**Kick-off: this season's competition robot**

Our school robotics team needs one robot for this season's league: a driving robot with two climbing arms. It plays on carpet, shoves other robots about, and ends the match hanging from a rung.

League limits:
- The frame's outline measures at most 3,048 mm round. At the start everything except the bumpers stays inside it, at most 1,321 mm high. With the arms raised the limit is 1,676 mm.
- Ready to play, the robot weighs at most 68 kg. Size the climb for that: 340 N on each arm.
- Bumpers go all round: 19 mm plywood 127 mm high, two 63.5 mm foam rolls, and cloth. All of it stays below 190.5 mm, however the robot stands on its wheels. Bumper colour changes between red and blue from match to match.
- Power comes from one sealed 12 V, 18 Ah battery. A red button within a hand's reach cuts everything.

What the drivers want:
- At least 4 m/s, and turning on the spot.
- A steady push of at least 150 N.
- The climbing rung is 42 mm in diameter, with its top 1,530 mm above the floor. Three seconds after the arms take hold, the whole robot must be off the floor. It must stay up with the power off.

Materials and bought parts should come to no more than 4,500 dollars. Labour is our own.

We build it in a small sheet-metal and machine shop. One robot will not pay for a mould or a die, and our gear cutters are metric only, the nearest useful one being module 1.25. Students assemble and repair it with hand tools, often between matches.

# The design

**Reaching a rung that is higher than the robot**

The rung's top is at 1,530 mm and I may start no higher than 1,321, so the arms have to grow. A one-piece swinging arm, pivoted on a frame 140 mm high, needs about 1,390 mm to reach the rung, so it could only start leaning across nearly the whole frame. On the rung, 340 N at a lever of even 300 mm then asks 102 N m of each arm's pivot, where a rope on a small drum asks about 5. A tube that slides out of a fixed upright stays inside the outline. The uprights end 874 mm above the floor, and the 740 mm tubes slide 460 mm. The hook tops are then at 1,181 mm latched down and 1,615 raised. Fully raised, the hook's tip passes 36 mm over the rung. We drive until the rung meets the shank, then pull down.

A rack or a screw could push as well as pull, but the arm needs real force only downward. A 3 mm rope inside the tube does that, and two 15.6 N constant-force springs lift the arm, which weighs about 0.7 kg.

I use one brushed 12 V motor type throughout: 5,310 rpm free, 0.69 N m at 40 A, 2.42 N m stalled. On a 25.4 mm drum the rope runs at 14.2 mm radius. Through a 10:1 planetary gearbox at 80% efficiency the rope pulls 0.69 × 10 × 0.8 / 0.0142 = 389 N, which leaves little over 340 for friction in the guides. At 16:1 it pulls 620 N, and under 340 N it still winds at about 0.42 m/s. The drum is 25.5 mm between flanges, so two dead turns and the 5.2 working turns lie in one layer.

A brake on the motor would hold through the whole gearbox. I prefer an 18-tooth ratchet on the drum's own shaft, which catches every 5 mm of rope. A servo lifts the pawl only for paying out, and a spring drops it back when power fails.

The masts stand at one end, so the robot hangs tilted. With its weight over the middle axle and 200 mm up (my estimate), the rung is 325 mm to one side and 944 mm above: 19 degrees. I combine that tilt with the arm's length at first touch, which overstates the load:

- Sliding tube at the guide, 25.4 square with 1.6 walls: 340 N × 225 mm = 76 N m, or 67 MPa.
- Upright, 31.75 square, through its upper bolt holes: 340 N × 436 mm = 148 N m, or 93 MPa.
- Upright at the low crossbar's weld: 100 N m, or 54 MPa, where I allow 105 for softened metal.

Plain 6061-T6 tube, which yields at 240 MPa, is enough. The hook is laser-cut from 6.35 mm plate of the same alloy. Its narrowest loaded part, 16 mm wide, sees 340 N × 27 mm, or 34 MPa.

**A long chassis that still turns**

Four wheels near the corners would stand 590 mm apart lengthwise on a 554 mm track, and would scrub hard in a turn. I use six wheels and set the middle pair 3.2 mm lower. The robot then rests on the middle pair and one end pair, only 295 mm apart.

One motor a side pushes 138 N in all at 40 A, short of 150. Two a side give 276 N. The reduction is 8.46:1, for 5.0 m/s free on 152.4 mm wheels. In a single stage from a 14-tooth pinion, that needs a gear of about 118 teeth, whose tip would clear the floor by 1 mm. Two stages fit: 14 to 50, then 19 to 45. At module 1.25 both pairs have 40 mm centres. At stall the 19-tooth pinion carries 17.3 N m, or 1,455 N on 9.5 mm of tooth width, so the gears are hobbed in 42CrMo4 and hardened. The output shaft is 12.7 mm hex bar, which takes 36.8 N m at stall, after 10% gear losses, with about 96 MPa of shear, where C45 yields near 200.

The gearbox housing has ribs, pockets and seats for two motors. Milled from solid it would cost many hours and a large block, and a mould is ruled out. I have it sintered in nylon and finish its seats by machining. Flanged aluminium bushes carry the screws' clamp past the nylon, and four of them reach into the inner rail as dowels. That rail closes the gearbox.

The middle wheel sits on the output shaft, and a belt from each of its faces drives an end wheel. The centres are fixed by 160-tooth belts on 42-tooth pulleys, so there are no tensioners.

The frame could be welded tube, but then every bearing seat would need a block. I fold the rails from 3.04 mm 5052 sheet, laser-cut with all their holes, and bore the bearing seats after folding. Hex standoffs and ties join the rails with screws, so a bent rail can be replaced. Where the inner rail closes the gearbox it has no flanges, and its web is taller.

**Wires, bumpers and a frame in the middle**

A 9 mm plywood floor carries the battery tray, power panel, six motor controllers and robot controller. Battery current goes through a two-pole plug and a 120 A breaker. The breaker stands on top of the far end rail, where a hand reaches its red button over the bumper. The winch motors' leads and several thinner ones run through clips on the floor. Nothing on the arms is wired: a magnet in each slider works a switch on the upright. A fixed frame, slanted at 30 degrees, stands in the middle, and its post carries the signal lamp.

Two sets of bumpers would double the plywood, foam and sewing. The cost aim decides for one blue set, with a red cloth ring that is drawn over it and held by hook-and-loop tape. On all four sides the ring reaches in to the boards' inner faces; starting 32 mm further out at the far end, it would leave a blue strip on top. The near side has three finger slots for pulling the ring off. Blue would show through them, so a red patch is sewn slack under each. Eight brackets hold the bumper to the frame, with one screw each from above.

**Belts with no slack, and what follows**

An endless belt cannot pass over a pulley flange once both wheels are on their axles. So the gearboxes and inner rails go together first, then the middle wheels with their belts. Each end wheel is hooked into its belt 80 mm nearer the middle, drawn out, and its axle bolt pushed through. The outer rail closes the bay. Floor, slanted frame, masts with their winches, and sliding tubes follow, and the bumper is lowered over everything last. A wheel change means taking off the bumper and the outer rail, and drawing the axle bolts inward. At the far end the power panel or the battery stands in a bolt's way, and at the mast end a winch plate overlaps the wheel, so the job is slower still. Whether it fits between two matches isn't shown: it must be timed with hand tools, and if it takes too long, the axle bolts must be made to draw outward. The battery lifts out once its plug is pulled and its strap undone, with a small shift sideways to pass a slanted member.

**Against the league's limits and the drivers' wishes**

The model that follows still lacks one change that I ask for below. The arms' lower stops must be changed before its release.

- Outline: met, 3,023 mm against 3,048, with everything but the bumpers inside it.
- Height: met, 1,181 mm against 1,321 with the arms latched at the start, and 1,615 against 1,676 raised.
- Mass: about 41 kg by estimate against 68; to be weighed.
- Bumper height: 185.2 mm level and 190.2 at the end that rocks up. That is inside 190.5 by almost nothing, so to be tested on the finished cloth. If it stands higher, the boards must be screwed lower on their brackets.
- Bumper colour: met. The red ring covers top, outside and underside all round, with red cloth behind its finger slots. Only the hems on the boards' inner faces, toward the frame, stay blue.
- Battery and red button: met, one sealed 12 V, 18 Ah battery behind that one breaker.
- Speed: met. At 4 m/s the motors still have about 190 N to spare for rolling drag.
- Turning on the spot: to be tested on carpet.
- Push: met. The main breaker's 120 A allows about 207 N against 150; the 276 N at 40 A a motor is for short shoves.
- Arm load: 620 N at the current limit against 340 and the springs' 31. Whether the guides' friction under the tilted load stays within the 249 N left isn't shown; it has to be measured.
- Lift: the arms wind in 365 mm in about a second. Tilted, the far bumper should clear the floor by about 190 mm. That rests on my estimate of the weight's position, so to be tested.
- Holding with power off: the ratchet holds. The load's 340 N and the springs' 31 in the rope put about 280 N on its tooth, or 18 MPa where the pawl catches, and tempered 42CrMo4 yields above 650. The pawl's spring must overcome the dead servo's drag; to be tested.
- Cost: not costed; the parts list must be priced against the 4,500 dollars before we order. One motor type, one bumper set, folded sheet and a housing without a mould serve it.

I accept some weak spots. The robot hangs tilted. A winch that stalls without its current limit pulls 2.2 kN; the rope's spliced eye holds 8 kN, but the nylon stops are not sized for that pull. One that bursts could hurt a student, so this one I do not accept: the lower stops and what lands on them must be made to hold 2.2 kN, and also the blow of a winch that reaches them at full speed. That need is missed: one polycarbonate cheek of each arm lands on a nylon guide, to one side of the tube. Still to be worked out are the energy of the spinning rotor, how much of it the rope's stretch takes up, and, from the peak pull that is left, the size and material of cheek, bolts and stop. The drive brakes only electrically. The wiring is open, and the gearboxes have no seals beyond the bearings' shields.

design.py (build123d, millimetres) builds the pieces and their assembly, and ends with product, the parts list, where each made piece names the folder of its shop programs. Its other words: bodies: what moves as one, the first standing still; joins: how the copies of a body hold; joints: a tree, each at 0 in the pose drawn; stops: copies that meet at the end of a range; couples: gears, screws, belts and cables; followers: pushed along until they touch; rolls: how it runs on the floor; springs: their two ends; cables: drawn only; order: each copy with the way it comes from, and how far; show: about six seconds of the product at work; along: threaded on before the wire is fixed; yearly: how many are made in a year; spec: the ratings, loads, sizes and flows of such a product; drives: what moves each axis; tools: tool points with their payload. Part 1 of 4:

FILE: design.py
"""Competition robot: a six-wheel chassis in cloth bumpers, with two winch-driven climbing hooks."""

import math

from build123d import *


IN = 25.4
SIDES = (-1, 1)  # left, right
ON_FACE = (Align.CENTER, Align.CENTER, Align.MIN)
UNDER_FACE = (Align.CENTER, Align.CENTER, Align.MAX)

# Threads: major diameter, pitch, socket head diameter, key, nut across flats, lock nut height
THREADS = {
    "M3": (3, 0.5, 5.5, 2.5, 5.5, 4),
    "M4": (4, 0.7, 7, 3, 7, 5),
    "#10-32": (0.19 * IN, IN / 32, 5 / 16 * IN, 5 / 32 * IN, 3 / 8 * IN, 6),
    "1/4-20": (IN / 4, IN / 20, 3 / 8 * IN, 3 / 16 * IN, 7 / 16 * IN, 8),
    "3/8-16": (3 / 8 * IN, IN / 16, 9 / 16 * IN, 5 / 16 * IN, 9 / 16 * IN, 11.5),
}
WASHER_D, WASHER_T = {"M3": 8, "M4": 10, "#10-32": 12.7, "1/4-20": 15}, 1  # on heads and nuts that bear on wood or plastic
HOLE_M3, HOLE_M4, HOLE_10, HOLE_QUARTER, HOLE_AXLE = 3.4, 4.5, 5.2, 6.8, 9.8  # clearance holes
HOLE_CLINCH, CLINCH_SHANK, CLINCH_H = 6.4, 1.4, 2.3  # #10-32 self-clinching nut
HOLE_DOWEL, HOLE_SLEEVE = 8, 9.6  # reamed for the hollow dowels, and drilled for the crush sleeves
SLEEVE_BREAK, SLEEVE_PLAY = 0.3, 0.1  # a sleeve or bush is this much shorter than what its screw clamps
PRESS, PLASTIC_PRESS, LEAD_IN = 0.015, 0.08, 0.4  # a bearing is this much larger than its seat in metal and in plastic; a shoulder and its shaft trap it too

# Frame
SHEET, BEND_R, PLATE = 3.04, 4, 4.76  # 0.12 and 3/16 inch aluminium
RAIL_Z0, RAIL_Z1 = 54, 137  # underside and top of the side rails
RAIL_H = RAIL_Z1 - RAIL_Z0
FRAME_TOP = RAIL_Z1 + SHEET
FLANGE, END_TOP_FLANGE, END_LOW_FLANGE, INNER_LOW_FLANGE = IN, 2 * IN, 1.5 * IN, 34
HOLE_IN = 16.5  # first row of flange holes, from the web's outer face
ROW_Y = [(k + 0.5) * IN for k in range(-16, 16)]  # flange holes of the side rails
COLUMN_X = [(k + 0.5) * IN / 2 for k in range(-27, 27)]  # flange holes of the end rails
CORNER_Y = (ROW_Y[-1], ROW_Y[-2])
OUTER_HOLE_X, INNER_TOP_HOLE_X, INNER_LOW_HOLE_X = COLUMN_X[-1], COLUMN_X[-8], COLUMN_X[-11]
FRAME_Y = ROW_Y[-1] + HOLE_IN
OUTER_X = OUTER_HOLE_X - HOLE_IN  # the outer rail's face toward the wheels
FRAME_X = OUTER_X + FLANGE
BAY = 85.7  # wheel bay, the length of a standoff
INNER_X = OUTER_X - BAY  # the inner rail's face toward the wheels
GEAR_X = INNER_X - SHEET  # its face toward the gearbox
RAIL_HALF = FRAME_Y - SHEET - BEND_R - 0.2
WEB_ROW_Y, WEB_ROW_Z = ROW_Y[-11:-1], 118  # mounting holes in the webs
WEB_SPARE_Z, WEB_LAND = (96, 73), 3  # two more rows, wherever they leave this much metal
SEAT_HOLES = [(20, 81, HOLE_M4), (26, 75, HOLE_M4), (39, 79, HOLE_QUARTER), (52, 73, HOLE_QUARTER), (38, 100, HOLE_QUARTER), (25, 108, HOLE_M4), (52, WEB_ROW_Z, HOLE_10)]  # y, z, diameter, for other gearboxes
SEAT_SLOT, SEAT_SLOT_AT, SEAT_SLOT_ANGLE = (20, 6), (34, 115), 40
SPARE_AXLE_Y = (195, 222.5)  # for the shorter belts
WEB_WINDOWS = [(258, 96, 28), (219, 100, 22)]  # y, z, diameter
STANDOFF_AT = [(way * 92, z) for way in SIDES for z in (77, 120)]  # y, z
TIE_Y, TIE_Z = 80, 99
STANDOFF_HEX, STANDOFF_TAP, STANDOFF_CORE, STANDOFF_DRILLED = IN / 2, 18, 5.1, 20.5
GEARBOX_GAP = 75  # the inner rail has no flanges this far each side of the gearbox
GEARBOX_TAB = [(GEARBOX_GAP, 128, 3), (58, 128, 3), (48, 156, 6), (20, 37, 10), (50, 48, 6), (58, 63, 3), (GEARBOX_GAP, 63, 3)]
FLOOR_T, FLOOR_X, FLOOR_Y = 9, 222, 368
FLOOR_NOTCH_X, FLOOR_NOTCH_Y = 178, 62  # round the gearboxes
FLOOR_Z = RAIL_Z0
FLOOR_BOLTS = [(s * INNER_LOW_HOLE_X, way * y) for s in SIDES for way in SIDES for y in ROW_Y[-11::4]]

# Wheels and belts
WHEEL_D, TREAD_W, RIM_D, RIM_T, TREAD_BLOCKS = 6 * IN, IN, 140, 4, 30
WHEEL_HUB_D, WHEEL_HUB_W, WHEEL_BOSS_D, WHEEL_BOSS_H, WHEEL_BORE = 60, 33.5, 34, 4.5, 24
WHEEL_BOLT_R, WHEEL_BOLTS, WHEEL_PILOT = 15 / 16 * IN, 6, 3.7  # 1 7/8 inch bolt circle
AXLE_Z, DROP = WHEEL_D / 2, 3.2  # the middle wheels stand lower, so that it turns easily
END_AXLE_Z = AXLE_Z + DROP
WHEEL_X = INNER_X + BAY / 2
BELT_PITCH, BELT_TEETH, BELT_W, BELT_BACK, BELT_LAND = 5, 160, 15, 1.17, 0.57  # HTD 5M
BELT_TOOTH = [(0.6, 1.95), (1.3, 1.3), (1.7, 0)]  # half a tooth: along the belt, depth
PULLEY_TEETH, PULLEY_W, PULLEY_FLANGE_D, PULLEY_FLANGE_T = 42, 19, 73, 1.5
PULLEY_RECESS_D, PULLEY_RECESS, PULLEY_PLAY = 58, 2, 0.2
PULLEY_R = PULLEY_TEETH * BELT_PITCH / (2 * math.pi)
BELT_SPAN = (BELT_TEETH - PULLEY_TEETH) * BELT_PITCH / 2
BELT_TILT = math.asin(DROP / BELT_SPAN)
END_AXLE_Y = BELT_SPAN * math.cos(BELT_TILT)
BELT_SLACK = 80  # this much nearer to the middle wheel, an end wheel passes through its belt
PULLEY_OUT = WHEEL_HUB_W / 2 + PULLEY_W  # a pulley's outer face, from the wheel's middle
SHORT_SPACER = BAY / 2 - PULLEY_OUT
LONG_SPACER = BAY / 2 - WHEEL_HUB_W / 2 - WHEEL_BOSS_H
MIDDLE_SPACER = BAY - SHORT_SPACER - LONG_SPACER - 2 * 3 / 8 * IN
SPACER_D, HEX_SPACER_D, HEX_SPACER_BORE, END_PLAY = 9 / 16 * IN, 0.75 * IN, 15, 0.15
MIDDLE_SPACER_D, SPACER_NOSE = WHEEL_BORE - 1, 2  # the wheel's bore keeps it in line for the axle
HUB_FLANGE_D, HUB_FLANGE_T, HUB_BARREL_L, NOSE_D = 57, 2.5, 30, 17.5

# Bearings: bore, outside, width, inner ring's outside, flange
WHEEL_BEARING = (3 / 8 * IN, 9 / 8 * IN, 3 / 8 * IN, 15, 0)  # 1614ZZ
POCKET_BEARING = (3 / 8 * IN, 7 / 8 * IN, 9 / 32 * IN, 14, 0)  # R6ZZ
CLUSTER_BEARING = (3 / 8 * IN, 7 / 8 * IN, 9 / 32 * IN, 14, 24.6)  # FR6ZZ
HEX_BEARING = (IN / 2, 9 / 8 * IN, 5 / 16 * IN, 18.5, 31.1)  # FR8ZZ with a hex bore
OUTER_BEARING = (3 / 8 * IN, 9 / 8 * IN, 5 / 16 * IN, 17, 31.1)
BEARING_FLANGE_T = IN / 16
BALL_BAND = 1.5

# Drive gearbox; depths count inward from the inner rail
MODULE, PRESSURE_ANGLE, BACKLASH = 1.25, 14.5, 0.08  # the nearest hob to 20 diametral pitch
PINION, CLUSTER_WHEEL, CLUSTER_PINION, OUTPUT_GEAR = (14, 0.55), (50, -0.55), (19, 0.4), (45, -0.4)  # teeth, shift against undercut
GEAR_CENTRES = MODULE * (PINION[0] + CLUSTER_WHEEL[0]) / 2
CLUSTER_Z = AXLE_Z + GEAR_CENTRES
MOTOR_ANGLE = 112  # where the motors stand round the cluster shaft, from the top
MOTOR_Y = GEAR_CENTRES * math.sin(math.radians(MOTOR_ANGLE))
MOTOR_Z = CLUSTER_Z + GEAR_CENTRES * math.cos(math.radians(MOTOR_ANGLE))
BIG_HEX, SMALL_HEX, HEX_PLAY = IN / 2, 3 / 8 * IN, 0.1
JOURNAL_D, STUB_D, COLLAR_D = 3 / 8 * IN - 0.01, IN / 4, 12.5
GEAR_W, WIDE_GEAR_W, GEAR_BOSS_H, SMALL_BOSS_D, GEAR_BREAK = 3 / 8 * IN, IN / 2, 1.5, 13.5, 0.4
GEAR_START = BEARING_FLANGE_T + 0.1
STAGE_ONE = GEAR_START + GEAR_BOSS_H + WIDE_GEAR_W  # where the first stage's teeth begin
POCKET_START = STAGE_ONE + GEAR_W + GEAR_BOSS_H + 0.1
CLIP_START = GEAR_START + GEAR_BOSS_H + GEAR_W + 0.05
CLIP_GROOVE_D, CLIP_GROOVE_W, CLIP_D, CLIP_T = 10, 1.3, 20, 1.2  # DIN 6799
HOUSING_ROOM, HOUSING_DEPTH, HOUSING_WALL, HOUSING_LUG = 28.5, 38, 3, 14
HOUSING_BODY = [(29, 78.5, 5), (33.5, 62, 5), (46, 60, 6), (54.5, 38, 20), (54.5, 12, 20), (46, -9, 6), (35, -10, 4), (33.5, -19, 6), (18, -36, 16)]  # half the outline, from the output shaft
HOUSING_FLANGE = [(47.5, 78.5, 6), (54.5, 38, 20), (54.5, 12, 20), (50, -26, 6), (18, -36, 16)]
HOUSING_BOLTS = [(way * y, z) for y, z in ((41, 70), (43, -19)) for way in SIDES]
HOUSING_RIBS, RIB_T, RIB_REACH = (7, 19, 31, 43), 3.5, 69
MOTOR_D, MOTOR_L, MOTOR_CAP, MOTOR_PILOT_D, MOTOR_PILOT_H = 2.5 * IN, 110, 7, 0.75 * IN, 1.5  # the 2.5 inch competition motor
MOTOR_SHAFT_D, MOTOR_SHAFT_L, MOTOR_BOLT_R, MOTOR_TAP, MOTOR_LEAD = 8, 35.6, IN, 10, 20
MOTOR_SEAT_D, MOTOR_TIE_D, MOTOR_TIE_H = 19.1, 7, 2  # the pilot's bored seat; the heads of the motor's two tie screws
LIMITER_D, LIMITER_SEAT, LIMITER_FLANGE_D, LIMITER_FLANGE_T, LIMITER_SINK = HOLE_DOWEL - 0.03, 7.9, 7 / 16 * IN, 1.5, 11.5  # flanged bushes carry each screw's clamp past the nylon
MOTOR_BUSH_L, HOUSING_BUSH_L = HOUSING_DEPTH - HOUSING_ROOM - SLEEVE_PLAY, HOUSING_LUG + SHEET - SLEEVE_PLAY
KEY, KEY_L = 2, 10  # DIN 6885
PINION_L = HOUSING_DEPTH - MOTOR_PILOT_H - 0.2 - STAGE_ONE
ENCODER_D, ENCODER_H = 22, 11
SHAFT_OUT = SHEET + BAY + OUTER_BEARING[2] - BEARING_FLANGE_T  # the output shaft's outer end, from the gearbox
SHAFT_IN = HOUSING_DEPTH + 8
HUB_NOSE = SHORT_SPACER + PULLEY_RECESS - HUB_FLANGE_T - (HEX_BEARING[2] - BEARING_FLANGE_T - SHEET) - END_PLAY
HUB_X = WHEEL_X - PULLEY_OUT + PULLEY_RECESS
HEX_SPACER_L = OUTER_X - BEARING_FLANGE_T - END_PLAY - HUB_X - HUB_BARREL_L

# Masts
UPRIGHT, TUBE, WALL = 1.25 * IN, IN, 1.6
MAST_X, MAST_Y, MAST_TOP = OUTER_X - SHEET - UPRIGHT / 2, -362, 874
TOP_BAR_D, TOP_BAR_Z, LOW_BAR_D, LOW_BAR_Z, VENT_D = IN, 838, 0.75 * IN, 710, 3
BAR_L = 2 * MAST_X - UPRIGHT
CORD_PLATE_OUT, CORD_PLATE_IN, CORD_PLATE_DEPTH, CORD_TONGUE_W, CORD_IN = 20, 84, 66, 30, 45
GUIDE_Z = MAST_TOP + PLATE
GUIDE_W, GUIDE_DEPTH, GUIDE_H, GUIDE_BASE = 35, 70, 47, 12
GUIDE_SLEEVE, SLIDE_PLAY, TUBE_FIT = 62, 0.3, 0.5  # play a side, and where a printed piece slips on or into a tube
GUIDE_SCREWS, GUIDE_PILOT = [(-12, -26), (12, 26)], 2.7
STRIP_W, STRIP_T, COIL_D, ROLLER_D, ROLLER_Z = IN / 2, 0.25, 22, 17, 29  # constant-force springs
ROLLER_BORE, BUSH_D, BUSH_BORE = 6.2, 6, 4.2  # each roller turns on a bush that its screw clamps
STRIP_Y = TUBE / 2 + 0.3
ROLLER_Y = STRIP_Y + COIL_D / 2
STRIP_SLOT, HEAD_SINK, NUT_SINK = STRIP_W + 1.3, 3, 4
SLIDER_FOOT, SLIDER_SLEEVE, SLIDER_FLAT, SLIDER_RAMP, SLIDER_SCREW, SLIDER_PILOT = 22, 50, 10.5, 10, 17, 2.2
WELD_RELIEF_W, WELD_RELIEF = 23, 1.1  # slider and guide bear on the corners only of the wall that the crossbars are welded to
ROPE_D, ROPE_SLOT, ROPE_SLOT_X = 3, (16, 6), 2.5  # twelve-strand polyethylene that breaks at 9 kN, and at 8 kN in its spliced eye
MAGNET_D, MAGNET_T = 6, 3
TUBE_TOP, TUBE_L = 1237, 740
TUBE_Z = TUBE_TOP - TUBE_L

# Hook heads; outlines are y from the mast's middle, z from the tube's top
HEAD_T = IN / 4
HEAD_BOLTS = (-20, -71)
RUNG_D = 42  # 1 1/4 inch pipe; the second rung's top is 1530 above the floor
FENCE_Y = 14  # fully raised, the robot drives until the rung meets this edge of shank and horn; it then lies under the throat
THROAT_R, HOOK_W = RUNG_D / 2 + 2, 16
THROAT_Y, THROAT_Z = FENCE_Y + THROAT_R, 69
HOOK_TIP, HOOK_FLARE, HOOK_CROWN = 10, 5, 150  # the tip passes 36 over the rung; the angle at which the spine leaves the crown
HOOK_BULGE, HOOK_SHANK = (-34, 24, 40), [(-14, -24), (-14, -90), (FENCE_Y, -90)]
HORN = [(-8, -147, 4), (6, -147, 4), (FENCE_Y, -85, 30), (FENCE_Y, 30, 30), (8, 60, 2), (-26, -4, 10), (-13, -45, 20), (-13, -85, 20)]
CHEEK = [(-30, -121, 4), (FENCE_Y - 1, -121, 4), (FENCE_Y - 1, -8, 4), (-14, -8, 10), (-42, -52, 14), (-42, -90, 14)]
CHEEK_TIE, CHEEK_SPACER_L = (-28, -66), TUBE + HEAD_T
SLEEVE_D, CORD_SPACER_L = 3 / 8 * IN, IN  # the rope's eye and the cord's knot lie round sleeves
DOWN = TUBE_TOP + CHEEK[0][1] - GUIDE_Z - GUIDE_H
UP = GUIDE_Z - GUIDE_SLEEVE - SLIDER_SLEEVE - TUBE_Z

# Winches; outlines are y and z from the drum's axis, depths count outward from the inner plate
DRUM_D, DRUM_FLANGE_D, DRUM_FLANGE_T, DRUM_NECK = IN, 38, 1.5, 3.5  # the neck leaves room for the rope's tie
DRUM_W, DEAD_TURNS = 25.5, 2  # holds 7.5 turns in one layer: 2 stay on at full height, and the whole stroke adds 5.2
DRUM_TIE_R, DRUM_TIE_D, DRUM_TIE_ANGLES = 15, 3.5, (-15, 15)
ROPE_R = (DRUM_D + ROPE_D) / 2
WINCH_Y, WINCH_Z, WINCH_RATIO = MAST_Y + ROPE_R, 195, 16
PACKER_T, PLATE_TOP = 9.53, 95  # 3/8 inch plate
PACKER = [(-34, 35, 3), (6, 35, 3), (6, PLATE_TOP, 5), (-34, PLATE_TOP, 5)]  # its foot clears the lifted pawl
WINCH_BAY = UPRIGHT + PACKER_T  # between the plates
PLATE_X = MAST_X + UPRIGHT / 2 - WINCH_BAY  # the inner plate's face toward the drum
MAST_Z = WINCH_Z + 30
MAST_BOLTS = [(way * 8.5 - ROPE_R, z) for z in (46, 83) for way in SIDES]
MAST_SLEEVE_L, PACKER_HOLE = WINCH_BAY + SHEET - SLEEVE_PLAY, 8.3
OUTER_PLATE = [(-33, PLATE_TOP, 5), (-33, -53, 3), (-8, -53, 3), (-8, -92, 5), (143, -92, 5), (143, -60, 8), (5, PLATE_TOP, 5)]
OUTER_PLATE_WINDOW = [(46, -60, 6), (116, -60, 6), (46, 19, 6)]
PLATE_BOLT_Y = [-WEB_ROW_Y[k] for k in (-2, -3, -6, -7)]
FOOT_NEAR, FOOT_FAR, FOOT_L, FOOT_HOLE_X = -58, -30, 62.5, (COLUMN_X[-10], INNER_TOP_HOLE_X)
INNER_PLATE = [(FOOT_NEAR, -20, 10), (-33, 36, 20), (-33, PLATE_TOP, 5), (5, PLATE_TOP, 5), (30, 76, 20), (60, 76, 6), (90, 52, 6), (90, -18, 5), (30, -30, 20), (FOOT_FAR, -30, 4)]
WINCH_SHAFT_HOLE, WINCH_SPACER_D = 20, 5 / 16 * IN
RATCHET_TEETH, RATCHET_R, RATCHET_ROOT, RATCHET_T, RATCHET_GAP, RATCHET_FILLET = 18, 20, 15.4, IN / 4, 0.5, 1.25
DRUM_L = WINCH_BAY - BEARING_FLANGE_T - END_PLAY - RATCHET_GAP - RATCHET_T
DRUM_TURN = math.degrees(1 / ROPE_R)  # for each mm of rope
CLICK = 360 / RATCHET_TEETH / DRUM_TURN  # hook travel from one ratchet tooth to the next
RUN_OUT = 25  # the bottom switch ends the climb this far short of the stop; at full speed the hook runs on 20
LATCHED = (DOWN - RUN_OUT) // CLICK * CLICK
PAWL_AT, PAWL_PIN, PAWL_BORE, PAWL_POST_D, PIN_D, PIN_L, PIN_THREAD = (28, 20), (53, 22), 8, 7 / 16 * IN, 4, 10, 6
PAWL = [(0.3, 17.6, 0.3), (8, 19.6, 6), (17, 18, 6), (24, 11.5, 5), (34, 12.5, 8), (42, 17, 8), (57.5, 17.5, 4), (57.5, 26.5, 4), (28, 28.5, 30), (0.3, 24, 2)]
SPRING_AT, SPRING_DEPTH = (PAWL_PIN[0], 67.5), 12
SPRING_D, SPRING_WIRE, SPRING_FREE, SPRING_COILS = 7.5, 0.8, 29, 20  # 9 to 14 N: 0.16 to 0.3 N m on the servo, which drags 0.1 at most when dead
SPRING_L = SPRING_AT[1] - PAWL_PIN[1] - (PIN_D + THREADS["M3"][0]) / 2
SERVO_AT, RELEASE, PAWL_SWING = (74.5, 29.5), 20, 17  # the servo's arm presses the pawl's tail down
SERVO_L, SERVO_W, SERVO_EARS, SERVO_EAR_T, SERVO_UP, SERVO_DOWN, SERVO_AXIS = 40.4, 20, 54.5, 2.5, 10, 26.7, 10.1  # standard servo
SERVO_SPACER_L = 5  # sets the arm in the pawl's plane
SERVO_DEPTH = -SHEET - SERVO_SPACER_L - SERVO_EAR_T
SERVO_HOLES = [(SERVO_AXIS - SERVO_L / 2 + a * 24.75, b * 5) for a in SIDES for b in SIDES]
SERVO_SCREWS = [(SERVO_AT[0] + y, SERVO_AT[1] + z) for z, y in (SERVO_HOLES[0], SERVO_HOLES[3])]
SERVO_SPLINE, SERVO_TOP, SERVO_ARM, SERVO_ARM_W, SERVO_ARM_CAP = 5.9, 15.4, 24, 5, 1.2
REDUCER_L, REDUCER_D, REDUCER_FACE, REDUCER_FLANGE_T, REDUCER_SHAFT_L = 106, 42, 14, 9.5, 2 * IN
REDUCER_SOCKET, COUPLER_AT = 45, 2
WINCH_MOTOR_X = PLATE_X - SHEET - REDUCER_L
SENSOR_Z = TUBE_Z - LATCHED - SLIDER_FOOT / 2

# Slanted frame: fixed, and square to the chassis
SLANT, SLANT_X, SLANT_L, SLANT_FOOT = 30, 180, 655, (-174, 167)  # angle; centre line's foot: y, z
SLANT_BOLT, CROSS_AT, CROSS_H, TIE_AT = 25, 300, 2 * IN, 255  # along the members
POST_X, POST_DEPTH = 50, 0.75 * IN
POST_FOOT_Z = RAIL_Z0 + SHEET  # the post's foot is a tube that lies across both inner rails' flanges
FOOT_BOLT_Y, FOOT_SPACER_D = (-WEB_ROW_Y[2], -WEB_ROW_Y[0]), 0.75 * IN
FOOT_SPACER_L = GEAR_X - SHEET - SLANT_X - TUBE / 2
LAMP_X, LAMP_Z, LAMP_D, LAMP_H, LAMP_THREAD, SHELF_W = 96, 143, 42, 40, 22, 40


def on_slant(along, under=0):
    """y and z of a point along the members' centre line, and square under it."""
    c, s = math.cos(math.radians(SLANT)), math.sin(math.radians(SLANT))
    return SLANT_FOOT[0] + along * c + under * s, SLANT_FOOT[1] + along * s - under * c


POST_Y, POST_TOP = on_slant(CROSS_AT, CROSS_H - TUBE / 2)
POST_L = POST_TOP - POST_FOOT_Z - TUBE

# Electrics; places are x and y on the floor panel
BATTERY, BATTERY_AT, BATTERY_POLE = (181, 77, 167), (91, 249), (76, -24)  # 12 V 18 Ah
BATTERY_Z = FLOOR_Z + SHEET
POLE, BOOT_WALL, BOOT_HOLE = (12, 8, 14), 2, 7.6
TRAY_WALL_H, TRAY_WALL_X, TRAY_TAB_X, TRAY_TAB_H, TRAY_END_W = 45, (-58, 24), -25, 148, 56
TRAY_EAR_X, TRAY_EAR_REACH, TRAY_GAP = 66, 56, BEND_R + 0.2
PAD, PAD_Z = (50, 30), 27  # 6 mm foam on each wall, which the battery squeezes to the gap
TRAY_SCREWS = [(a * 76, b * 47) for a in SIDES for b in SIDES]
STRAP_X, STRAP_W, STRAP_T, STRAP_SLOT = 45, 25, 1.5, (30, 7)
PLUG, PLUG_Z, PLUG_SCREW_X, PLUG_POLE = (36, 16, 48), 152, 9.5, 8  # SB50 two-pole plug, which carries 120 A on 6 AWG contacts
PLUG_OUT, PLUG_SCREW_Z = 34, 22
PLUG_Y = BATTERY_AT[1] - BATTERY[1] / 2 - TRAY_GAP - SHEET - PLUG[1] / 2
PANEL, PANEL_AT, PANEL_BASE = (190, 120, 40), (-104, 290), 8
PANEL_SCREWS = [(a * 88, b * 53) for a in SIDES for b in SIDES]
BLADE, BLADE_X, BRANCH_BREAKER, PANEL_DECK = (0.8, 8, 10), 6, (10, 24, 18), 28  # plug-in breakers
BRANCH_X, BRANCH_POLE, BRANCH_Z, PANEL_STUD = [-70 + 19 * k for k in range(8)], 4.2, 22, (80, 14)
BRANCHES = [(x, -15) for x in BRANCH_X]  # six motors, robot controller, regulator
CONTROLLER, CONTROLLER_Y, CONTROLLER_X, CONTROLLER_SCREW, CONTROLLER_SEAT = (29.5, 63.5, 19.5), 152, [-183 + 33 * k for k in range(6)], IN, 15
BREAKER, BREAKER_BASE, BREAKER_STUD, BREAKER_STUD_Z = (49, 74, 32), 8, (13, 28), 24
BREAKER_AT = (-20, 381)  # lengthwise on top of the far rail, where a hand reaches over the bumper
BREAKER_LID, BREAKER_BAR, BUTTON, BUTTON_X = 38, (11, 6), (8, 7, 6), 13
BRAIN, BRAIN_AT, BRAIN_SCREWS = (146, 88, 27), (0, -190), [(a * 60, b * 32) for a in SIDES for b in SIDES]
SOCKET, BRAIN_PORTS, PORT_Z = (14, 3, 10), {"bus": -30, "supply": 0, "lamp": 30, "network": 55}, 9
REGULATOR, REGULATOR_AT, REGULATOR_SCREWS = (57, 44, 20), (90, 335), [(-34, 0), (34, 0)]
RADIO, RADIO_AT = (95, 70, 26), (85, 372)
BOARD, BOARD_AT, BOARD_SCREWS, BOARD_LIFT, BOARD_HOLE = (90, 50, 1.6), (0, -285), [(a * 40, b * 20) for a in SIDES for b in SIDES], 6, 3.2
BOARD_PLUGS = {"controller": (0, 17), "left drive": (-24, 6), "right drive": (24, 6), "left winch": (-26, -8), "right winch": (26, -8), "left switch": (-9, -17), "right switch": (9, -17)}
HOLDER_PAD, HOLDER_WALL, HOLDER_WINDOW = (20, 20, 1.2), 1.2, (14, 8, 8)  # adhesive cable clips
CABLE_CLIPS = {
    "left winch": (-56, -80, FLOOR_Z), "right winch": (-20, -80, FLOOR_Z), "far supply": (5, 20, FLOOR_Z), "near supply": (5, -80, FLOOR_Z), "lamp": (40, -60, FLOOR_Z),
    "left drive": (-104, -170, FLOOR_Z), "right drive": (104, -170, FLOOR_Z), "network": (INNER_TOP_HOLE_X, 215, RAIL_Z1),
}

# Bumpers; the cover's path is outward from the board's inner face, and up from the board's lower edge
PLY_T, PLY_H, BUMPER_GAP = 0.75 * IN, 5 * IN, 3.2
PLY_Z = RAIL_Z0  # keeps all of the bumper within 7 1/2 inches of the floor, as the competition asks, even at the end that rocks up
BUMPER_X, BUMPER_Y = FRAME_X + BUMPER_GAP, FRAME_Y + BUMPER_GAP
ROLL_D, CLOTH, HEM, COVER_FOLD_R = 2.5 * IN, 0.6, 15, 1
END_HEM, HEM_NOTCH, HEM_NOTCH_R = 55, (70, 280), 10  # the end covers' upper hem is deep, and notched for the brackets
FLAP_SAG, FLAP_LOW_R = 25, 20  # angle of the slack underside
FLAP_EYE, FLAP_EYE_X, FLAP_EYE_Y = (36, 10), (-213, 0, 213), 36  # bound finger slots in the near flap
SLOT_PATCH = (60, 26)  # red cloth behind each slot
TAPE, TAPE_IN = (600, 16, 1), 2  # hook-and-loop
CORNER_SCREW_Z, CORNER_SINK, CORNER_PILOT, WOOD_PILOT, WOOD_PILOT_DEPTH = (30, 97), 8.2, 22, 2.8, 16
STAPLES = 5  # along each hem
BRACKET_T, BRACKET_W, BRACKET_H, BRACKET_FOOT_W, BRACKET_FOOT = 1.52, 3.5 * IN, 25, 1.5 * IN, 28
BRACKET_SCREWS = [(-32, 17), (32, 17)]
NEAR_BRACKET_X, FAR_BRACKET_X, SIDE_BRACKET_Y = COLUMN_X[-18], COLUMN_X[-10], ROW_Y[-11]
END_BRACKETS, SIDE_BRACKETS = (-FAR_BRACKET_X, -NEAR_BRACKET_X, NEAR_BRACKET_X, FAR_BRACKET_X), (-SIDE_BRACKET_Y, SIDE_BRACKET_Y)
END_BRACKET_HOLE, SIDE_BRACKET_HOLE = BUMPER_Y - ROW_Y[-1], BUMPER_X - OUTER_HOLE_X
BRACKET_SLOT_W = 7.5  # leaves the wooden ring 1.3 each way


# ---------------------------------------------------------------- sketches


def outline(points):
    """A closed outline through (x, y) or (x, y, corner radius)."""
    area = sum(a[0] * b[1] - a[1] * b[0] for a, b in zip(points, [*points[1:], points[0]]))
    points = points if area > 0 else points[::-1]
    with BuildSketch() as sketch:
        Polygon(*[p[:2] for p in points], align=None)
        for x, y, radius in [p for p in points if len(p) > 2 and p[2]]:
            fillet(sketch.vertices().sort_by_distance((x, y, 0))[0], radius)
    return sketch.sketch


def both_halves(half):
    return [*half, *[(-x, *rest) for x, *rest in half[::-1]]]


def bent_section(path, thickness):
    """The section of a bent sheet whose middle runs through (x, y) or (x, y, inside radius)."""
    ways = [(Vector(b[:2]) - Vector(a[:2])).normalized() for a, b in zip(path, path[1:])]
    faces = {1: [], -1: []}
    for point, before, after in zip(path, [ways[0], *ways], [*ways, ways[-1]]):
        left = Vector(-before.Y - after.Y, before.X + after.X) / (1 + before.dot(after))
        for side, corners in faces.items():
            corner = Vector(point[:2]) + left * (side * thickness / 2)
            outside = side * before.cross(after).Z < 0
            corners.append((corner.X, corner.Y, point[2] + thickness * outside if len(point) > 2 else 0))
    return outline(faces[1] + faces[-1][::-1])


def polar(radius, angle):
    return radius * math.cos(angle), radius * math.sin(angle)


def tip_diameter(gear):
    return MODULE * (gear[0] + 2 + 2 * gear[1])


def gear_section(gear):
    """Involute teeth, with one tooth on +x."""
    teeth, shift = gear
    pressure, pitch_r = math.radians(PRESSURE_ANGLE), MODULE * teeth / 2
    base, tip, root = pitch_r * math.cos(pressure), tip_diameter(gear) / 2, pitch_r + MODULE * (shift - 1.25)
    involute = lambda angle: math.tan(angle) - angle
    thick = MODULE * (math.pi / 2 + 2 * shift * math.tan(pressure)) - BACKLASH
    half = lambda r: thick / (2 * pitch_r) + involute(pressure) - involute(math.acos(min(base / r, 1)))
    start = max(base, root + 0.25 * MODULE)
    flank = [(r, half(r)) for r in (start + (tip - start) * (k / 4) ** 1.5 for k in range(5))]
    foot = half(start) + 0.1 * MODULE / root
    with BuildSketch() as sketch:
        with BuildLine():
            for k in range(teeth):
                middle, following = (2 * math.pi * n / teeth for n in (k, k + 1))
                Line(polar(root, middle - foot), polar(start, middle - flank[0][1]))
                Spline(*[polar(r, middle - a) for r, a in flank])
                RadiusArc(polar(tip, middle - flank[-1][1]), polar(tip, middle + flank[-1][1]), -tip)
                Spline(*[polar(r, middle + a) for r, a in flank[::-1]])
                Line(polar(start, middle + flank[0][1]), polar(root, middle + foot))
                RadiusArc(polar(root, middle + foot), polar(root, following - foot), -root)
        make_face()
    return sketch.sketch


def hexagon(across_flats):
    with BuildSketch() as sketch:
        RegularPolygon(across_flats / 2, 6, major_radius=False)
    return sketch.sketch


def rims(builder, d, z):
    """The round edges of that diameter at that height."""
    return [edge for edge in builder.edges().filter_by(GeomType.CIRCLE) if abs(2 * edge.radius - d) < 0.001 and abs(edge.arc_center.Z - z) < 0.001]


def turned(points):
    """The half section of a round piece, from (radius, z)."""
    return Plane.XZ * outline(points)


# ---------------------------------------------------------------- frame


def spots(centre, offsets):
    return [(centre[0] + x, centre[1] + y) for x, y in offsets]


BREAKER_SCREWS = spots(BREAKER_AT, [(way * BREAKER_STUD[1], way * BREAKER_STUD[0]) for way in SIDES])


def web_holes():
    """(y, z, diameter) of the holes that inner and outer rails share."""
    half = [(END_AXLE_Y, END_AXLE_Z, HOLE_AXLE), *[(y, END_AXLE_Z, HOLE_AXLE) for y in SPARE_AXLE_Y], *WEB_WINDOWS]
    free = [(y, z) for y in WEB_ROW_Y for z in WEB_SPARE_Z if all(math.dist((y, z), at) > (d + HOLE_10) / 2 + WEB_LAND for *at, d in half)]
    half += [(y, WEB_ROW_Z, HOLE_10) for y in WEB_ROW_Y] + [(y, z, HOLE_10) for y, z in free]
    return both_halves(half) + [(y, z, HOLE_QUARTER) for y, z in STANDOFF_AT]


def make_end_rail():
    middle, top = SHEET / 2, RAIL_H + 1.5 * SHEET
    clinch, breaker = [(x, HOLE_IN) for x in END_BRACKETS], [(-x, FRAME_Y - y) for x, y in BREAKER_SCREWS]
    plain = [(x, y) for x in COLUMN_X for y in (HOLE_IN, HOLE_IN + IN) if all(math.dist((x, y), at) > HOLE_QUARTER + WEB_LAND for at in clinch + breaker)]
    with BuildPart() as rail:
        path = [(END_LOW_FLANGE, middle), (middle, middle, BEND_R), (middle, top, BEND_R), (END_TOP_FLANGE, top)]
        extrude(Plane.YZ * bent_section(path, SHEET), amount=FRAME_X, both=True)
        with BuildSketch(Plane.XY.offset(top)):
            for d, places in ((HOLE_10, plain), (HOLE_CLINCH, clinch), (HOLE_QUARTER, breaker)):
                with Locations(*places):
                    Circle(d / 2)
        extrude(amount=SHEET, both=True, mode=Mode.SUBTRACT)
        with BuildSketch(Plane.XY.offset(middle)):
            with Locations(*[(x, HOLE_IN) for x in COLUMN_X]):
                Circle(HOLE_10 / 2)
        extrude(amount=SHEET, both=True, mode=Mode.SUBTRACT)
    return rail.part


def make_outer_rail():
    low, top = SHEET / 2, RAIL_H - SHEET / 2
    with BuildPart() as rail:
        path = [(FLANGE, low), (low, low, BEND_R), (low, top, BEND_R), (FLANGE, top)]
        extrude(Plane.XZ * bent_section(path, SHEET), amount=RAIL_HALF, both=True)
        with BuildSketch():
            with Locations(*[(HOLE_IN, y) for y in ROW_Y]):
                Circle(HOLE_10 / 2)
        extrude(amount=RAIL_H, mode=Mode.SUBTRACT)
        with Locations(*[(HOLE_IN, way * SIDE_BRACKET_Y, RAIL_H) for way in SIDES]):
            Hole(HOLE_CLINCH / 2, SHEET)
        with BuildSketch(Plane.YZ):
            for y, z, d in [*web_holes(), *both_halves(SEAT_HOLES), (0, WEB_ROW_Z, HOLE_10), (0, AXLE_Z, OUTER_BEARING[1] - PRESS)]:
                with Locations((y, z - RAIL_Z0)):
                    Circle(d / 2)
            for way in SIDES:
                with Locations((way * SEAT_SLOT_AT[0], SEAT_SLOT_AT[1] - RAIL_Z0)):
                    SlotOverall(*SEAT_SLOT, rotation=-way * SEAT_SLOT_ANGLE)
        extrude(amount=SHEET, mode=Mode.SUBTRACT)
    return rail.part


def make_inner_rail():
    low, top = SHEET / 2, RAIL_H - SHEET / 2
    tab = [(y, z - RAIL_Z0, r) for y, z, r in GEARBOX_TAB]
    web = Plane.YZ.offset(-SHEET)
    with BuildPart() as rail:
        path = [(-INNER_LOW_FLANGE, low), (-low, low, BEND_R), (-low, top, BEND_R), (FLANGE - SHEET, top)]
        extrude(Plane.XZ * bent_section(path, SHEET), amount=RAIL_HALF, both=True)
        Box(4 * FLANGE, 2 * GEARBOX_GAP, 4 * RAIL_H, mode=Mode.SUBTRACT)
        # the web goes on between the flanges, and closes the gearbox
        extrude(web * outline(both_halves([tab[2], tab[1], tab[0][:2], tab[6][:2], tab[5], tab[4], tab[3]])), amount=SHEET)
        for x, z in ((INNER_TOP_HOLE_X, top), (INNER_LOW_HOLE_X, low)):
            with BuildSketch(Plane.XY.offset(z)):
                with Locations(*[(x - INNER_X, y) for y in ROW_Y if abs(y) > GEARBOX_GAP]):
                    Circle(HOLE_10 / 2)
            extrude(amount=SHEET, both=True, mode=Mode.SUBTRACT)
        with Locations(*[(INNER_LOW_HOLE_X - INNER_X, way * POST_Y, SHEET) for way in SIDES]):
            Hole(HOLE_QUARTER / 2, SHEET)
        seats = [(0, AXLE_Z, HEX_BEARING[1] - PRESS), (0, CLUSTER_Z, CLUSTER_BEARING[1] - PRESS)]
        bolts = [(y, AXLE_Z + z, HOLE_DOWEL) for y, z in HOUSING_BOLTS] + [(way * TIE_Y, TIE_Z, HOLE_QUARTER) for way in SIDES]
        with BuildSketch(web):
            for y, z, d in web_holes() + seats + bolts:
                with Locations((y, z - RAIL_Z0)):
                    Circle(d / 2)
        extrude(amount=SHEET, mode=Mode.SUBTRACT)
    return rail.part


def hex_bar(length):
    with BuildPart() as bar:
        extrude(hexagon(STANDOFF_HEX), amount=length)
        with Locations(Plane.XY.offset(length), Plane.YX):
            Hole(THREADS["1/4-20"][0] / 2, STANDOFF_TAP)
            Hole(STANDOFF_CORE / 2, STANDOFF_DRILLED)
    return bar.part


def make_standoff():
    return hex_bar(BAY)


def make_cross_tie():
    return hex_bar(2 * GEAR_X)


CONTROLLER_SCREWS = [(x, CONTROLLER_Y + way * CONTROLLER_SCREW) for x in CONTROLLER_X for way in SIDES]
POST_SCREWS = [(s * INNER_LOW_HOLE_X, POST_Y) for s in SIDES]
STRAP_SLOTS = spots(BATTERY_AT, [(STRAP_X, way * (BATTERY[1] + STRAP_SLOT[1]) / 2) for way in SIDES])
FLOOR_HOLES = {
    HOLE_M3: spots(BRAIN_AT, BRAIN_SCREWS) + spots(REGULATOR_AT, REGULATOR_SCREWS) + spots(BOARD_AT, BOARD_SCREWS),
    HOLE_M4: CONTROLLER_SCREWS,
    HOLE_10: FLOOR_BOLTS + spots(PANEL_AT, PANEL_SCREWS) + spots(BATTERY_AT, TRAY_SCREWS),
    HOLE_QUARTER: POST_SCREWS,
}


def make_floor_panel():
    half = [(FLOOR_X, FLOOR_Y, 6), (FLOOR_X, FLOOR_NOTCH_Y, 6), (FLOOR_NOTCH_X, FLOOR_NOTCH_Y, 6)]
    with BuildPart() as panel:
        extrude(outline(both_halves(half + [(x, -y, r) for x, y, r in half[::-1]])), amount=FLOOR_T)
        for d, places in FLOOR_HOLES.items():
            with Locations(*[(x, y, FLOOR_T) for x, y in places]):
                Hole(d / 2, FLOOR_T)
        with BuildSketch():
            with Locations(*STRAP_SLOTS):
                SlotOverall(STRAP_SLOT[0] + STRAP_SLOT[1], STRAP_SLOT[1])
        extrude(amount=FLOOR_T, mode=Mode.SUBTRACT)
    return panel.part


# ---------------------------------------------------------------- wheels and belts


def make_wheel_core():
    half = WHEEL_HUB_W / 2 + WHEEL_BOSS_H
    with BuildPart() as core:
        Cylinder(RIM_D / 2, TREAD_W)
        Cylinder(RIM_D / 2 - RIM_T, TREAD_W, mode=Mode.SUBTRACT)
        with PolarLocations((RIM_D + WHEEL_HUB_D) / 4 - RIM_T / 2, WHEEL_BOLTS, 30):
            Box((RIM_D - WHEEL_HUB_D) / 2 + 1, 2 * RIM_T, TREAD_W - RIM_T)
        Cylinder(WHEEL_HUB_D / 2, WHEEL_HUB_W)
        Cylinder(WHEEL_BOSS_D / 2, 2 * half)
        with Locations(Plane.XY.offset(half), Plane.YX.offset(half)):
            CounterBoreHole(WHEEL_BORE / 2, (WHEEL_BEARING[1] - PLASTIC_PRESS) / 2, WHEEL_BEARING[2], half)
        with PolarLocations(WHEEL_BOLT_R, WHEEL_BOLTS):
            Hole(WHEEL_PILOT / 2)
    return core.part


def make_wheel_tread():
    with BuildPart() as tread:
        Cylinder(WHEEL_D / 2, TREAD_W)
        Cylinder(RIM_D / 2, TREAD_W, mode=Mode.SUBTRACT)
        for way in SIDES:
            with Locations((0, 0, way * TREAD_W / 4)):
                with PolarLocations(WHEEL_D / 2, TREAD_BLOCKS, way * 90 / TREAD_BLOCKS):
                    Box(4, 5, TREAD_W / 2, mode=Mode.SUBTRACT)
    return tread.part


def belt_tooth(play=0):
    """(along the pitch line, inward from it) round one tooth."""
    half = [(along + play, BELT_LAND + depth + play * bool(depth)) for along, depth in BELT_TOOTH]
    return [(-along, depth) for along, depth in half[::-1]] + half


def make_pulley():
    rim = [polar(PULLEY_R - depth, ((k + 0.5) * BELT_PITCH + along) / PULLEY_R) for k in range(PULLEY_TEETH) for along, depth in belt_tooth(PULLEY_PLAY)]
    with BuildPart() as pulley:
        extrude(outline(rim), amount=PULLEY_W)
        with Locations((0, 0, 0), (0, 0, PULLEY_W - PULLEY_FLANGE_T)):
            Cylinder(PULLEY_FLANGE_D / 2, PULLEY_FLANGE_T, align=ON_FACE)
        Cylinder(PULLEY_RECESS_D / 2, PULLEY_RECESS, align=ON_FACE, mode=Mode.SUBTRACT)
        Cylinder((WHEEL_BEARING[1] - PLASTIC_PRESS) / 2, WHEEL_BEARING[2], align=ON_FACE, mode=Mode.SUBTRACT)
        chamfer(rims(pulley, WHEEL_BEARING[1] - PLASTIC_PRESS, PULLEY_RECESS), LEAD_IN)
        with Locations((0, 0, PULLEY_W)):  # pilots on the wheel's boss
            CounterBoreHole(WHEEL_BORE / 2, WHEEL_BOSS_D / 2 + PULLEY_PLAY, WHEEL_BOSS_H + PULLEY_PLAY)
        with PolarLocations(WHEEL_BOLT_R, WHEEL_BOLTS):
            Hole(HOLE_10 / 2)
    return pulley.part


def make_belt():
    wrap = math.pi * PULLEY_R

    def point(run, depth):
        run, r = run % (BELT_TEETH * BELT_PITCH), PULLEY_R - depth
        back = run >= BELT_SPAN + wrap
        run -= back * (BELT_SPAN + wrap)
        turn = max(run - BELT_SPAN, 0) / PULLEY_R
        x, y = min(run, BELT_SPAN) + r * math.sin(turn), r * math.cos(turn)
        return (BELT_SPAN - x, -y) if back else (x, y)

    teeth = [point((k + 0.5) * BELT_PITCH + BELT_TILT * PULLEY_R + along, depth) for k in range(BELT_TEETH) for along, depth in belt_tooth()]
    with BuildPart() as belt:
        with BuildSketch():
            with Locations((BELT_SPAN / 2, 0)):
                SlotCenterToCenter(BELT_SPAN, 2 * (PULLEY_R + BELT_BACK))
            Polygon(*teeth[::-1], align=None, mode=Mode.SUBTRACT)
        extrude(amount=BELT_W / 2, both=True)
    return belt.part


HUB_PROFILE = [
    (NOSE_D / 2, -HUB_FLANGE_T - HUB_NOSE), (NOSE_D / 2, -HUB_FLANGE_T), (HUB_FLANGE_D / 2, -HUB_FLANGE_T), (HUB_FLANGE_D / 2, 0),
    (WHEEL_BORE / 2 - PULLEY_PLAY, 0), (WHEEL_BORE / 2 - PULLEY_PLAY, HUB_BARREL_L - 1), (WHEEL_BORE / 2 - PULLEY_PLAY - 1, HUB_BARREL_L),
]


def make_hub():
    with BuildPart() as hub:
        revolve(turned([(0, HUB_PROFILE[0][1]), *HUB_PROFILE, (0, HUB_BARREL_L)]), Axis.Z)
        extrude(hexagon(BIG_HEX + HEX_PLAY), amount=HUB_BARREL_L, both=True, mode=Mode.SUBTRACT)
        with PolarLocations(WHEEL_BOLT_R, WHEEL_BOLTS):
            Hole(HOLE_10 / 2)
    return hub.part


def sleeve(outside, bore, length):
    with BuildPart() as part:
        Cylinder(outside / 2, length, align=ON_FACE)
        chamfer(part.edges().filter_by(GeomType.CIRCLE), SLEEVE_BREAK)
        Hole(bore / 2)
    return part.part


def make_short_spacer():
    return sleeve(SPACER_D, HOLE_AXLE, SHORT_SPACER)


def make_middle_spacer():
    """Its noses touch the bearings' inner rings only."""
    with BuildPart() as spacer:
        Cylinder(SPACER_D / 2, MIDDLE_SPACER, align=ON_FACE)
        with Locations((0, 0, SPACER_NOSE)):
            Cylinder(MIDDLE_SPACER_D / 2, MIDDLE_SPACER - 2 * SPACER_NOSE, align=ON_FACE)
        ends = spacer.edges().group_by(Axis.Z)
        chamfer(ends[0] + ends[-1], SLEEVE_BREAK)
        Hole(HOLE_AXLE / 2)
    return spacer.part


def make_long_spacer():
    return sleeve(SPACER_D, HOLE_AXLE, LONG_SPACER)


def make_shaft_spacer():
    """Slides over the corners of the hex shaft."""
    return sleeve(HEX_SPACER_D, HEX_SPACER_BORE, HEX_SPACER_L)


# ---------------------------------------------------------------- drive gearbox


MOTOR_SEATS = [(way * MOTOR_Y, MOTOR_Z - AXLE_Z) for way in SIDES]
MOTOR_BOLTS = [(x, y + way * MOTOR_BOLT_R) for x, y in MOTOR_SEATS for way in SIDES]


def make_gearbox_housing():
    """x across the motors, y up from the output shaft, z inward from the rail."""
    shafts = [(0, 0), (0, GEAR_CENTRES)]
    with BuildPart() as housing:
        extrude(outline(both_halves(HOUSING_BODY)), amount=HOUSING_DEPTH)
        extrude(outline(both_halves(HOUSING_FLANGE)), amount=HOUSING_LUG)
        with Locations(*[(0, y) for y in HOUSING_RIBS]):
            Box(2 * RIB_REACH, RIB_T, HOUSING_DEPTH, align=ON_FACE)
        extrude(offset(outline(both_halves(HOUSING_BODY)), -HOUSING_WALL, mode=Mode.PRIVATE), amount=HOUSING_ROOM, mode=Mode.SUBTRACT)
        with Locations(*[(x, y, POCKET_START) for x, y in shafts]):
            Cylinder((POCKET_BEARING[1] - PLASTIC_PRESS) / 2, POCKET_BEARING[2], align=ON_FACE, mode=Mode.SUBTRACT)
            Cylinder(POCKET_BEARING[3] / 2 + 1.5, POCKET_BEARING[2] + 1, align=ON_FACE, mode=Mode.SUBTRACT)  # clears the inner ring
        chamfer(rims(housing, POCKET_BEARING[1] - PLASTIC_PRESS, HOUSING_ROOM), LEAD_IN)
        Hole(STUB_D / 2 + 1)
        with Locations(*MOTOR_SEATS):
            Hole(MOTOR_SEAT_D / 2)
        with Locations(*MOTOR_BOLTS, *HOUSING_BOLTS):
            Hole(LIMITER_SEAT / 2)
        with Locations(*[(x, y, HOUSING_ROOM) for x, y in MOTOR_BOLTS], *[(x, y, HOUSING_LUG - LIMITER_FLANGE_T) for x, y in HOUSING_BOLTS]):
            Cylinder(LIMITER_SINK / 2, LIMITER_FLANGE_T, align=ON_FACE, mode=Mode.SUBTRACT)
    return housing.part


def limiter(length):
    """The flange's face is z = 0."""
    with BuildPart() as bush:
        Cylinder(LIMITER_FLANGE_D / 2, LIMITER_FLANGE_T, align=ON_FACE)
        Cylinder(LIMITER_D / 2, length, align=ON_FACE)
        chamfer(bush.edges().group_by(Axis.Z)[-1], SLEEVE_BREAK)
        Hole(HOLE_10 / 2)
    return bush.part


def make_motor_bush():
    """Lets a motor's screw clamp metal to metal."""
    return limiter(MOTOR_BUSH_L)


def make_housing_bush():
    """Stands out of the housing as a hollow dowel, which places it on the inner rail."""
    return limiter(HOUSING_BUSH_L)


def spur_gear(gear, width, boss_d, boss_h, bore):
    """Teeth from z = 0, the boss above them; the bore is a sketch."""
    with BuildPart() as part:
        extrude(gear_section(gear), amount=width)
        Cylinder(boss_d / 2, width + boss_h, align=ON_FACE)
        extrude(bore, amount=width + boss_h, mode=Mode.SUBTRACT)
    return part.part


PINION_W, PINION_BORE, KEYWAY_TO = GEAR_W + 1, MOTOR_SHAFT_D + 0.02, MOTOR_SHAFT_D / 2 + KEY / 2


def keyed_bore():
    with BuildSketch() as bore:
        Circle(PINION_BORE / 2)
        Rectangle(KEYWAY_TO, KEY, align=(Align.MIN, Align.CENTER))
    return bore.sketch


def make_pinion():
    return spur_gear(PINION, PINION_W, SMALL_BOSS_D, PINION_L - PINION_W, keyed_bore())


def make_cluster_wheel():
    return spur_gear(CLUSTER_WHEEL, GEAR_W, SMALL_BOSS_D, GEAR_BOSS_H, hexagon(SMALL_HEX + HEX_PLAY))


def make_cluster_pinion():
    return spur_gear(CLUSTER_PINION, WIDE_GEAR_W, SMALL_BOSS_D, GEAR_BOSS_H, hexagon(SMALL_HEX + HEX_PLAY))


def make_output_gear():
    return spur_gear(OUTPUT_GEAR, GEAR_W, NOSE_D, GEAR_BOSS_H, hexagon(BIG_HEX + HEX_PLAY))


# Shafts, z inward from the rail: (diameter, from, to) of what is turned out of the hex bar
CLUSTER_TURNED = [(JOURNAL_D, BEARING_FLANGE_T - CLUSTER_BEARING[2], GEAR_START), (JOURNAL_D, POCKET_START - 0.1, POCKET_START + POCKET_BEARING[2])]
OUTPUT_TURNED = [
    (JOURNAL_D, -SHAFT_OUT, OUTER_BEARING[2] + 0.1 - SHAFT_OUT),
    (CLIP_GROOVE_D, CLIP_START, CLIP_START + CLIP_GROOVE_W),
    (COLLAR_D, STAGE_ONE, POCKET_START - 0.1),
    (JOURNAL_D, POCKET_START - 0.1, POCKET_START + POCKET_BEARING[2]),
    (STUB_D, POCKET_START + POCKET_BEARING[2], SHAFT_IN),
]


def hex_shaft(across_flats, cuts):
    with BuildPart() as shaft:
        extrude(Plane.XY.offset(cuts[0][1]) * hexagon(across_flats), amount=cuts[-1][2] - cuts[0][1])
        for d, start, end in cuts:
            revolve(turned([(d / 2, start), (across_flats, start), (across_flats, end), (d / 2, end)]), Axis.Z, mode=Mode.SUBTRACT)
        ends = shaft.edges().group_by(Axis.Z)
        chamfer(ends[0] + ends[-1], GEAR_BREAK)
    return shaft.part


def make_cluster_shaft():
    return hex_shaft(SMALL_HEX, CLUSTER_TURNED)

def make_output_shaft():
    return hex_shaft(BIG_HEX, OUTPUT_TURNED)


# ---------------------------------------------------------------- masts and hooks


def box_section(width, depth):
    with BuildSketch() as sketch:
        Rectangle(width, depth)
        Rectangle(width - 2 * WALL, depth - 2 * WALL, mode=Mode.SUBTRACT)
    return sketch.sketch


def make_upright():
    """The crossbars meet its -x face; they are welded over a backing bar, and the bore is dressed until the slider falls through."""
    with BuildPart() as upright:
        extrude(box_section(UPRIGHT, UPRIGHT), amount=MAST_TOP - MAST_Z)
        with Locations(Plane.YZ):
            with Locations(*[(y + ROPE_R, WINCH_Z + z - MAST_Z) for y, z in MAST_BOLTS]):
                Hole(HOLE_DOWEL / 2)
    return upright.part


def crossbar(d):
    with BuildPart() as bar:
        with BuildSketch():
            Circle(d / 2)
            Circle(d / 2 - WALL, mode=Mode.SUBTRACT)
        extrude(amount=BAR_L / 2, both=True)
        with Locations(Plane.YZ.offset(d / 2)):
            Hole(VENT_D / 2, d / 2)  # vents the welds
    return bar.part


def make_top_crossbar():
    return crossbar(TOP_BAR_D)


def make_low_crossbar():
    return crossbar(LOW_BAR_D)


def make_cord_plate():
    half = [(CORD_PLATE_OUT, CORD_PLATE_DEPTH / 2, 3), (-CORD_PLATE_OUT, CORD_PLATE_DEPTH / 2, 3), (-CORD_PLATE_OUT, CORD_TONGUE_W / 2, 6), (-CORD_PLATE_IN, CORD_TONGUE_W / 2, 5)]
    with BuildPart() as plate:
        extrude(outline(half + [(x, -y, r) for x, y, r in half[::-1]]), amount=PLATE)
        Box(UPRIGHT - 2 * WALL + SLIDE_PLAY, UPRIGHT - 2 * WALL + SLIDE_PLAY, PLATE, align=ON_FACE, mode=Mode.SUBTRACT)
        with Locations((-CORD_IN, 0)):
            Hole(HOLE_10 / 2)
        with Locations(*GUIDE_SCREWS):
            Hole(HOLE_M4 / 2)
    return plate.part


def make_guide():
    """Lines the upright's mouth, carries the two spring rollers between its ears, and stops the slider."""
    liner, bore = UPRIGHT - 2 * WALL - TUBE_FIT, TUBE + 2 * SLIDE_PLAY
    side = [(GUIDE_DEPTH / 2, 0), (GUIDE_DEPTH / 2, ROLLER_Z + 8, 6), (bore / 2 + 4, GUIDE_H, 3)]
    with BuildPart() as guide:
        extrude(Plane.YZ * outline(both_halves(side)), amount=GUIDE_W / 2, both=True)
        Box(liner, liner, GUIDE_SLEEVE, align=UNDER_FACE)
        chamfer(guide.edges().group_by(Axis.Z)[0], 0.4)
        Box(bore, bore, 4 * GUIDE_SLEEVE, mode=Mode.SUBTRACT)
        Box(STRIP_SLOT, UPRIGHT, 4 * GUIDE_SLEEVE, mode=Mode.SUBTRACT)  # the strips' way down
        with Locations((-liner / 2, 0)):
            Box(2 * WELD_RELIEF, WELD_RELIEF_W, GUIDE_SLEEVE, align=UNDER_FACE, mode=Mode.SUBTRACT)
        with Locations((0, 0, GUIDE_BASE)):
            Box(STRIP_SLOT, GUIDE_DEPTH, GUIDE_H, align=ON_FACE, mode=Mode.SUBTRACT)
        with Locations(Plane.YZ.offset(GUIDE_W / 2)):
            with Locations(*[(way * ROLLER_Y, ROLLER_Z) for way in SIDES]):
                CounterBoreHole(HOLE_M4 / 2, 4, HEAD_SINK)
        for way in SIDES:  # nut traps
            extrude(Plane.YZ.offset(-GUIDE_W / 2) * Pos(way * ROLLER_Y, ROLLER_Z) * hexagon(THREADS["M4"][4] + 0.4), amount=NUT_SINK, mode=Mode.SUBTRACT)
        with Locations(*GUIDE_SCREWS):
            Cylinder(GUIDE_PILOT / 2, GUIDE_BASE + 2, align=ON_FACE, mode=Mode.SUBTRACT)
    return guide.part


def make_slider():
    """Caps the sliding tube's foot, which stands on z = 0; the springs are screwed to its flats."""
    outside, socket = UPRIGHT - 2 * WALL - 2 * SLIDE_PLAY, TUBE + TUBE_FIT
    flat = [(SLIDER_FLAT, -SLIDER_FOOT), (UPRIGHT, -SLIDER_FOOT), (UPRIGHT, SLIDER_SLEEVE), (TUBE / 2, SLIDER_SLEEVE), (TUBE / 2, 0), (SLIDER_FLAT, -SLIDER_RAMP)]
    with BuildPart() as slider:
        with Locations((0, 0, -SLIDER_FOOT)):
            Box(outside, outside, SLIDER_FOOT + SLIDER_SLEEVE, align=ON_FACE)
        chamfer(slider.edges().group_by(Axis.Z)[0], 1)
        Box(socket, socket, SLIDER_SLEEVE, align=ON_FACE, mode=Mode.SUBTRACT)
        for way in SIDES:
            extrude(Plane.YZ * outline([(way * y, z) for y, z in flat]), amount=STRIP_SLOT / 2, both=True, mode=Mode.SUBTRACT)
        with Locations((-outside / 2, 0)):
            Box(2 * WELD_RELIEF, WELD_RELIEF_W, 2 * SLIDER_SLEEVE, mode=Mode.SUBTRACT)
        with BuildSketch():
            with Locations((ROPE_SLOT_X, 0)):
                SlotOverall(*ROPE_SLOT)  # the rope moves along it as the drum fills
        extrude(amount=-SLIDER_FOOT, mode=Mode.SUBTRACT)
        with Locations(Plane.XZ):
            with Locations((0, -SLIDER_SCREW)):
                Hole(SLIDER_PILOT / 2)
        with Locations(Plane((WELD_RELIEF - outside / 2, 0, -SLIDER_FOOT / 2), z_dir=(-1, 0, 0))):
            Hole(MAGNET_D / 2 + 0.1, MAGNET_T)
    return slider.part


def make_spring_roller():
    return sleeve(ROLLER_D, ROLLER_BORE, STRIP_SLOT - 0.6)


def make_lift_spring():
    """The coil turns about x; the strip hangs down its -y side."""
    foot = TUBE_Z - GUIDE_Z - ROLLER_Z
    upper, lower = STRIP_Y + STRIP_T / 2 - ROLLER_Y, SLIDER_FLAT + STRIP_T / 2 - ROLLER_Y
    path = [(upper, 0), (upper, foot), (lower, foot - SLIDER_RAMP - 1), (lower, foot - SLIDER_FOOT)]
    with BuildPart() as spring:
        with BuildSketch(Plane.YZ):
            Circle(COIL_D / 2)
            Circle(ROLLER_D / 2, mode=Mode.SUBTRACT)
        extrude(amount=STRIP_W / 2, both=True)
        extrude(Plane.YZ * bent_section(path, STRIP_T), amount=STRIP_W / 2, both=True)
        with Locations(Plane.XZ):
            with Locations((0, foot - SLIDER_SCREW)):
                Hole(HOLE_M3 / 2)
    return spring.part


def make_sliding_tube():
    with BuildPart() as tube:
        extrude(box_section(TUBE, TUBE), amount=TUBE_L)
        with Locations(Plane.YZ):
            with Locations(*[(0, TUBE_L + z) for z in HEAD_BOLTS]):
                Hole(HOLE_SLEEVE / 2)
    return tube.part


def make_crush_sleeve():
    """Lies in both walls of a 1 inch tube, and keeps the bolt from squeezing it."""
    return sleeve(SLEEVE_D, HOLE_QUARTER, TUBE - SLEEVE_PLAY)


def make_mast_sleeve():
    """A hollow dowel through the outer winch plate and both walls of the upright; the rope runs between each pair."""
    return sleeve(WINCH_SPACER_D, HOLE_10, MAST_SLEEVE_L)


def head_plate(sketch, tied=False):
    with BuildPart() as plate:
        extrude(sketch, amount=HEAD_T)
        with Locations(*[(0, z) for z in HEAD_BOLTS]):
            Hole(HOLE_QUARTER / 2)
        if tied:
            with Locations(CHEEK_TIE):
                Hole(HOLE_10 / 2)
    return plate.part
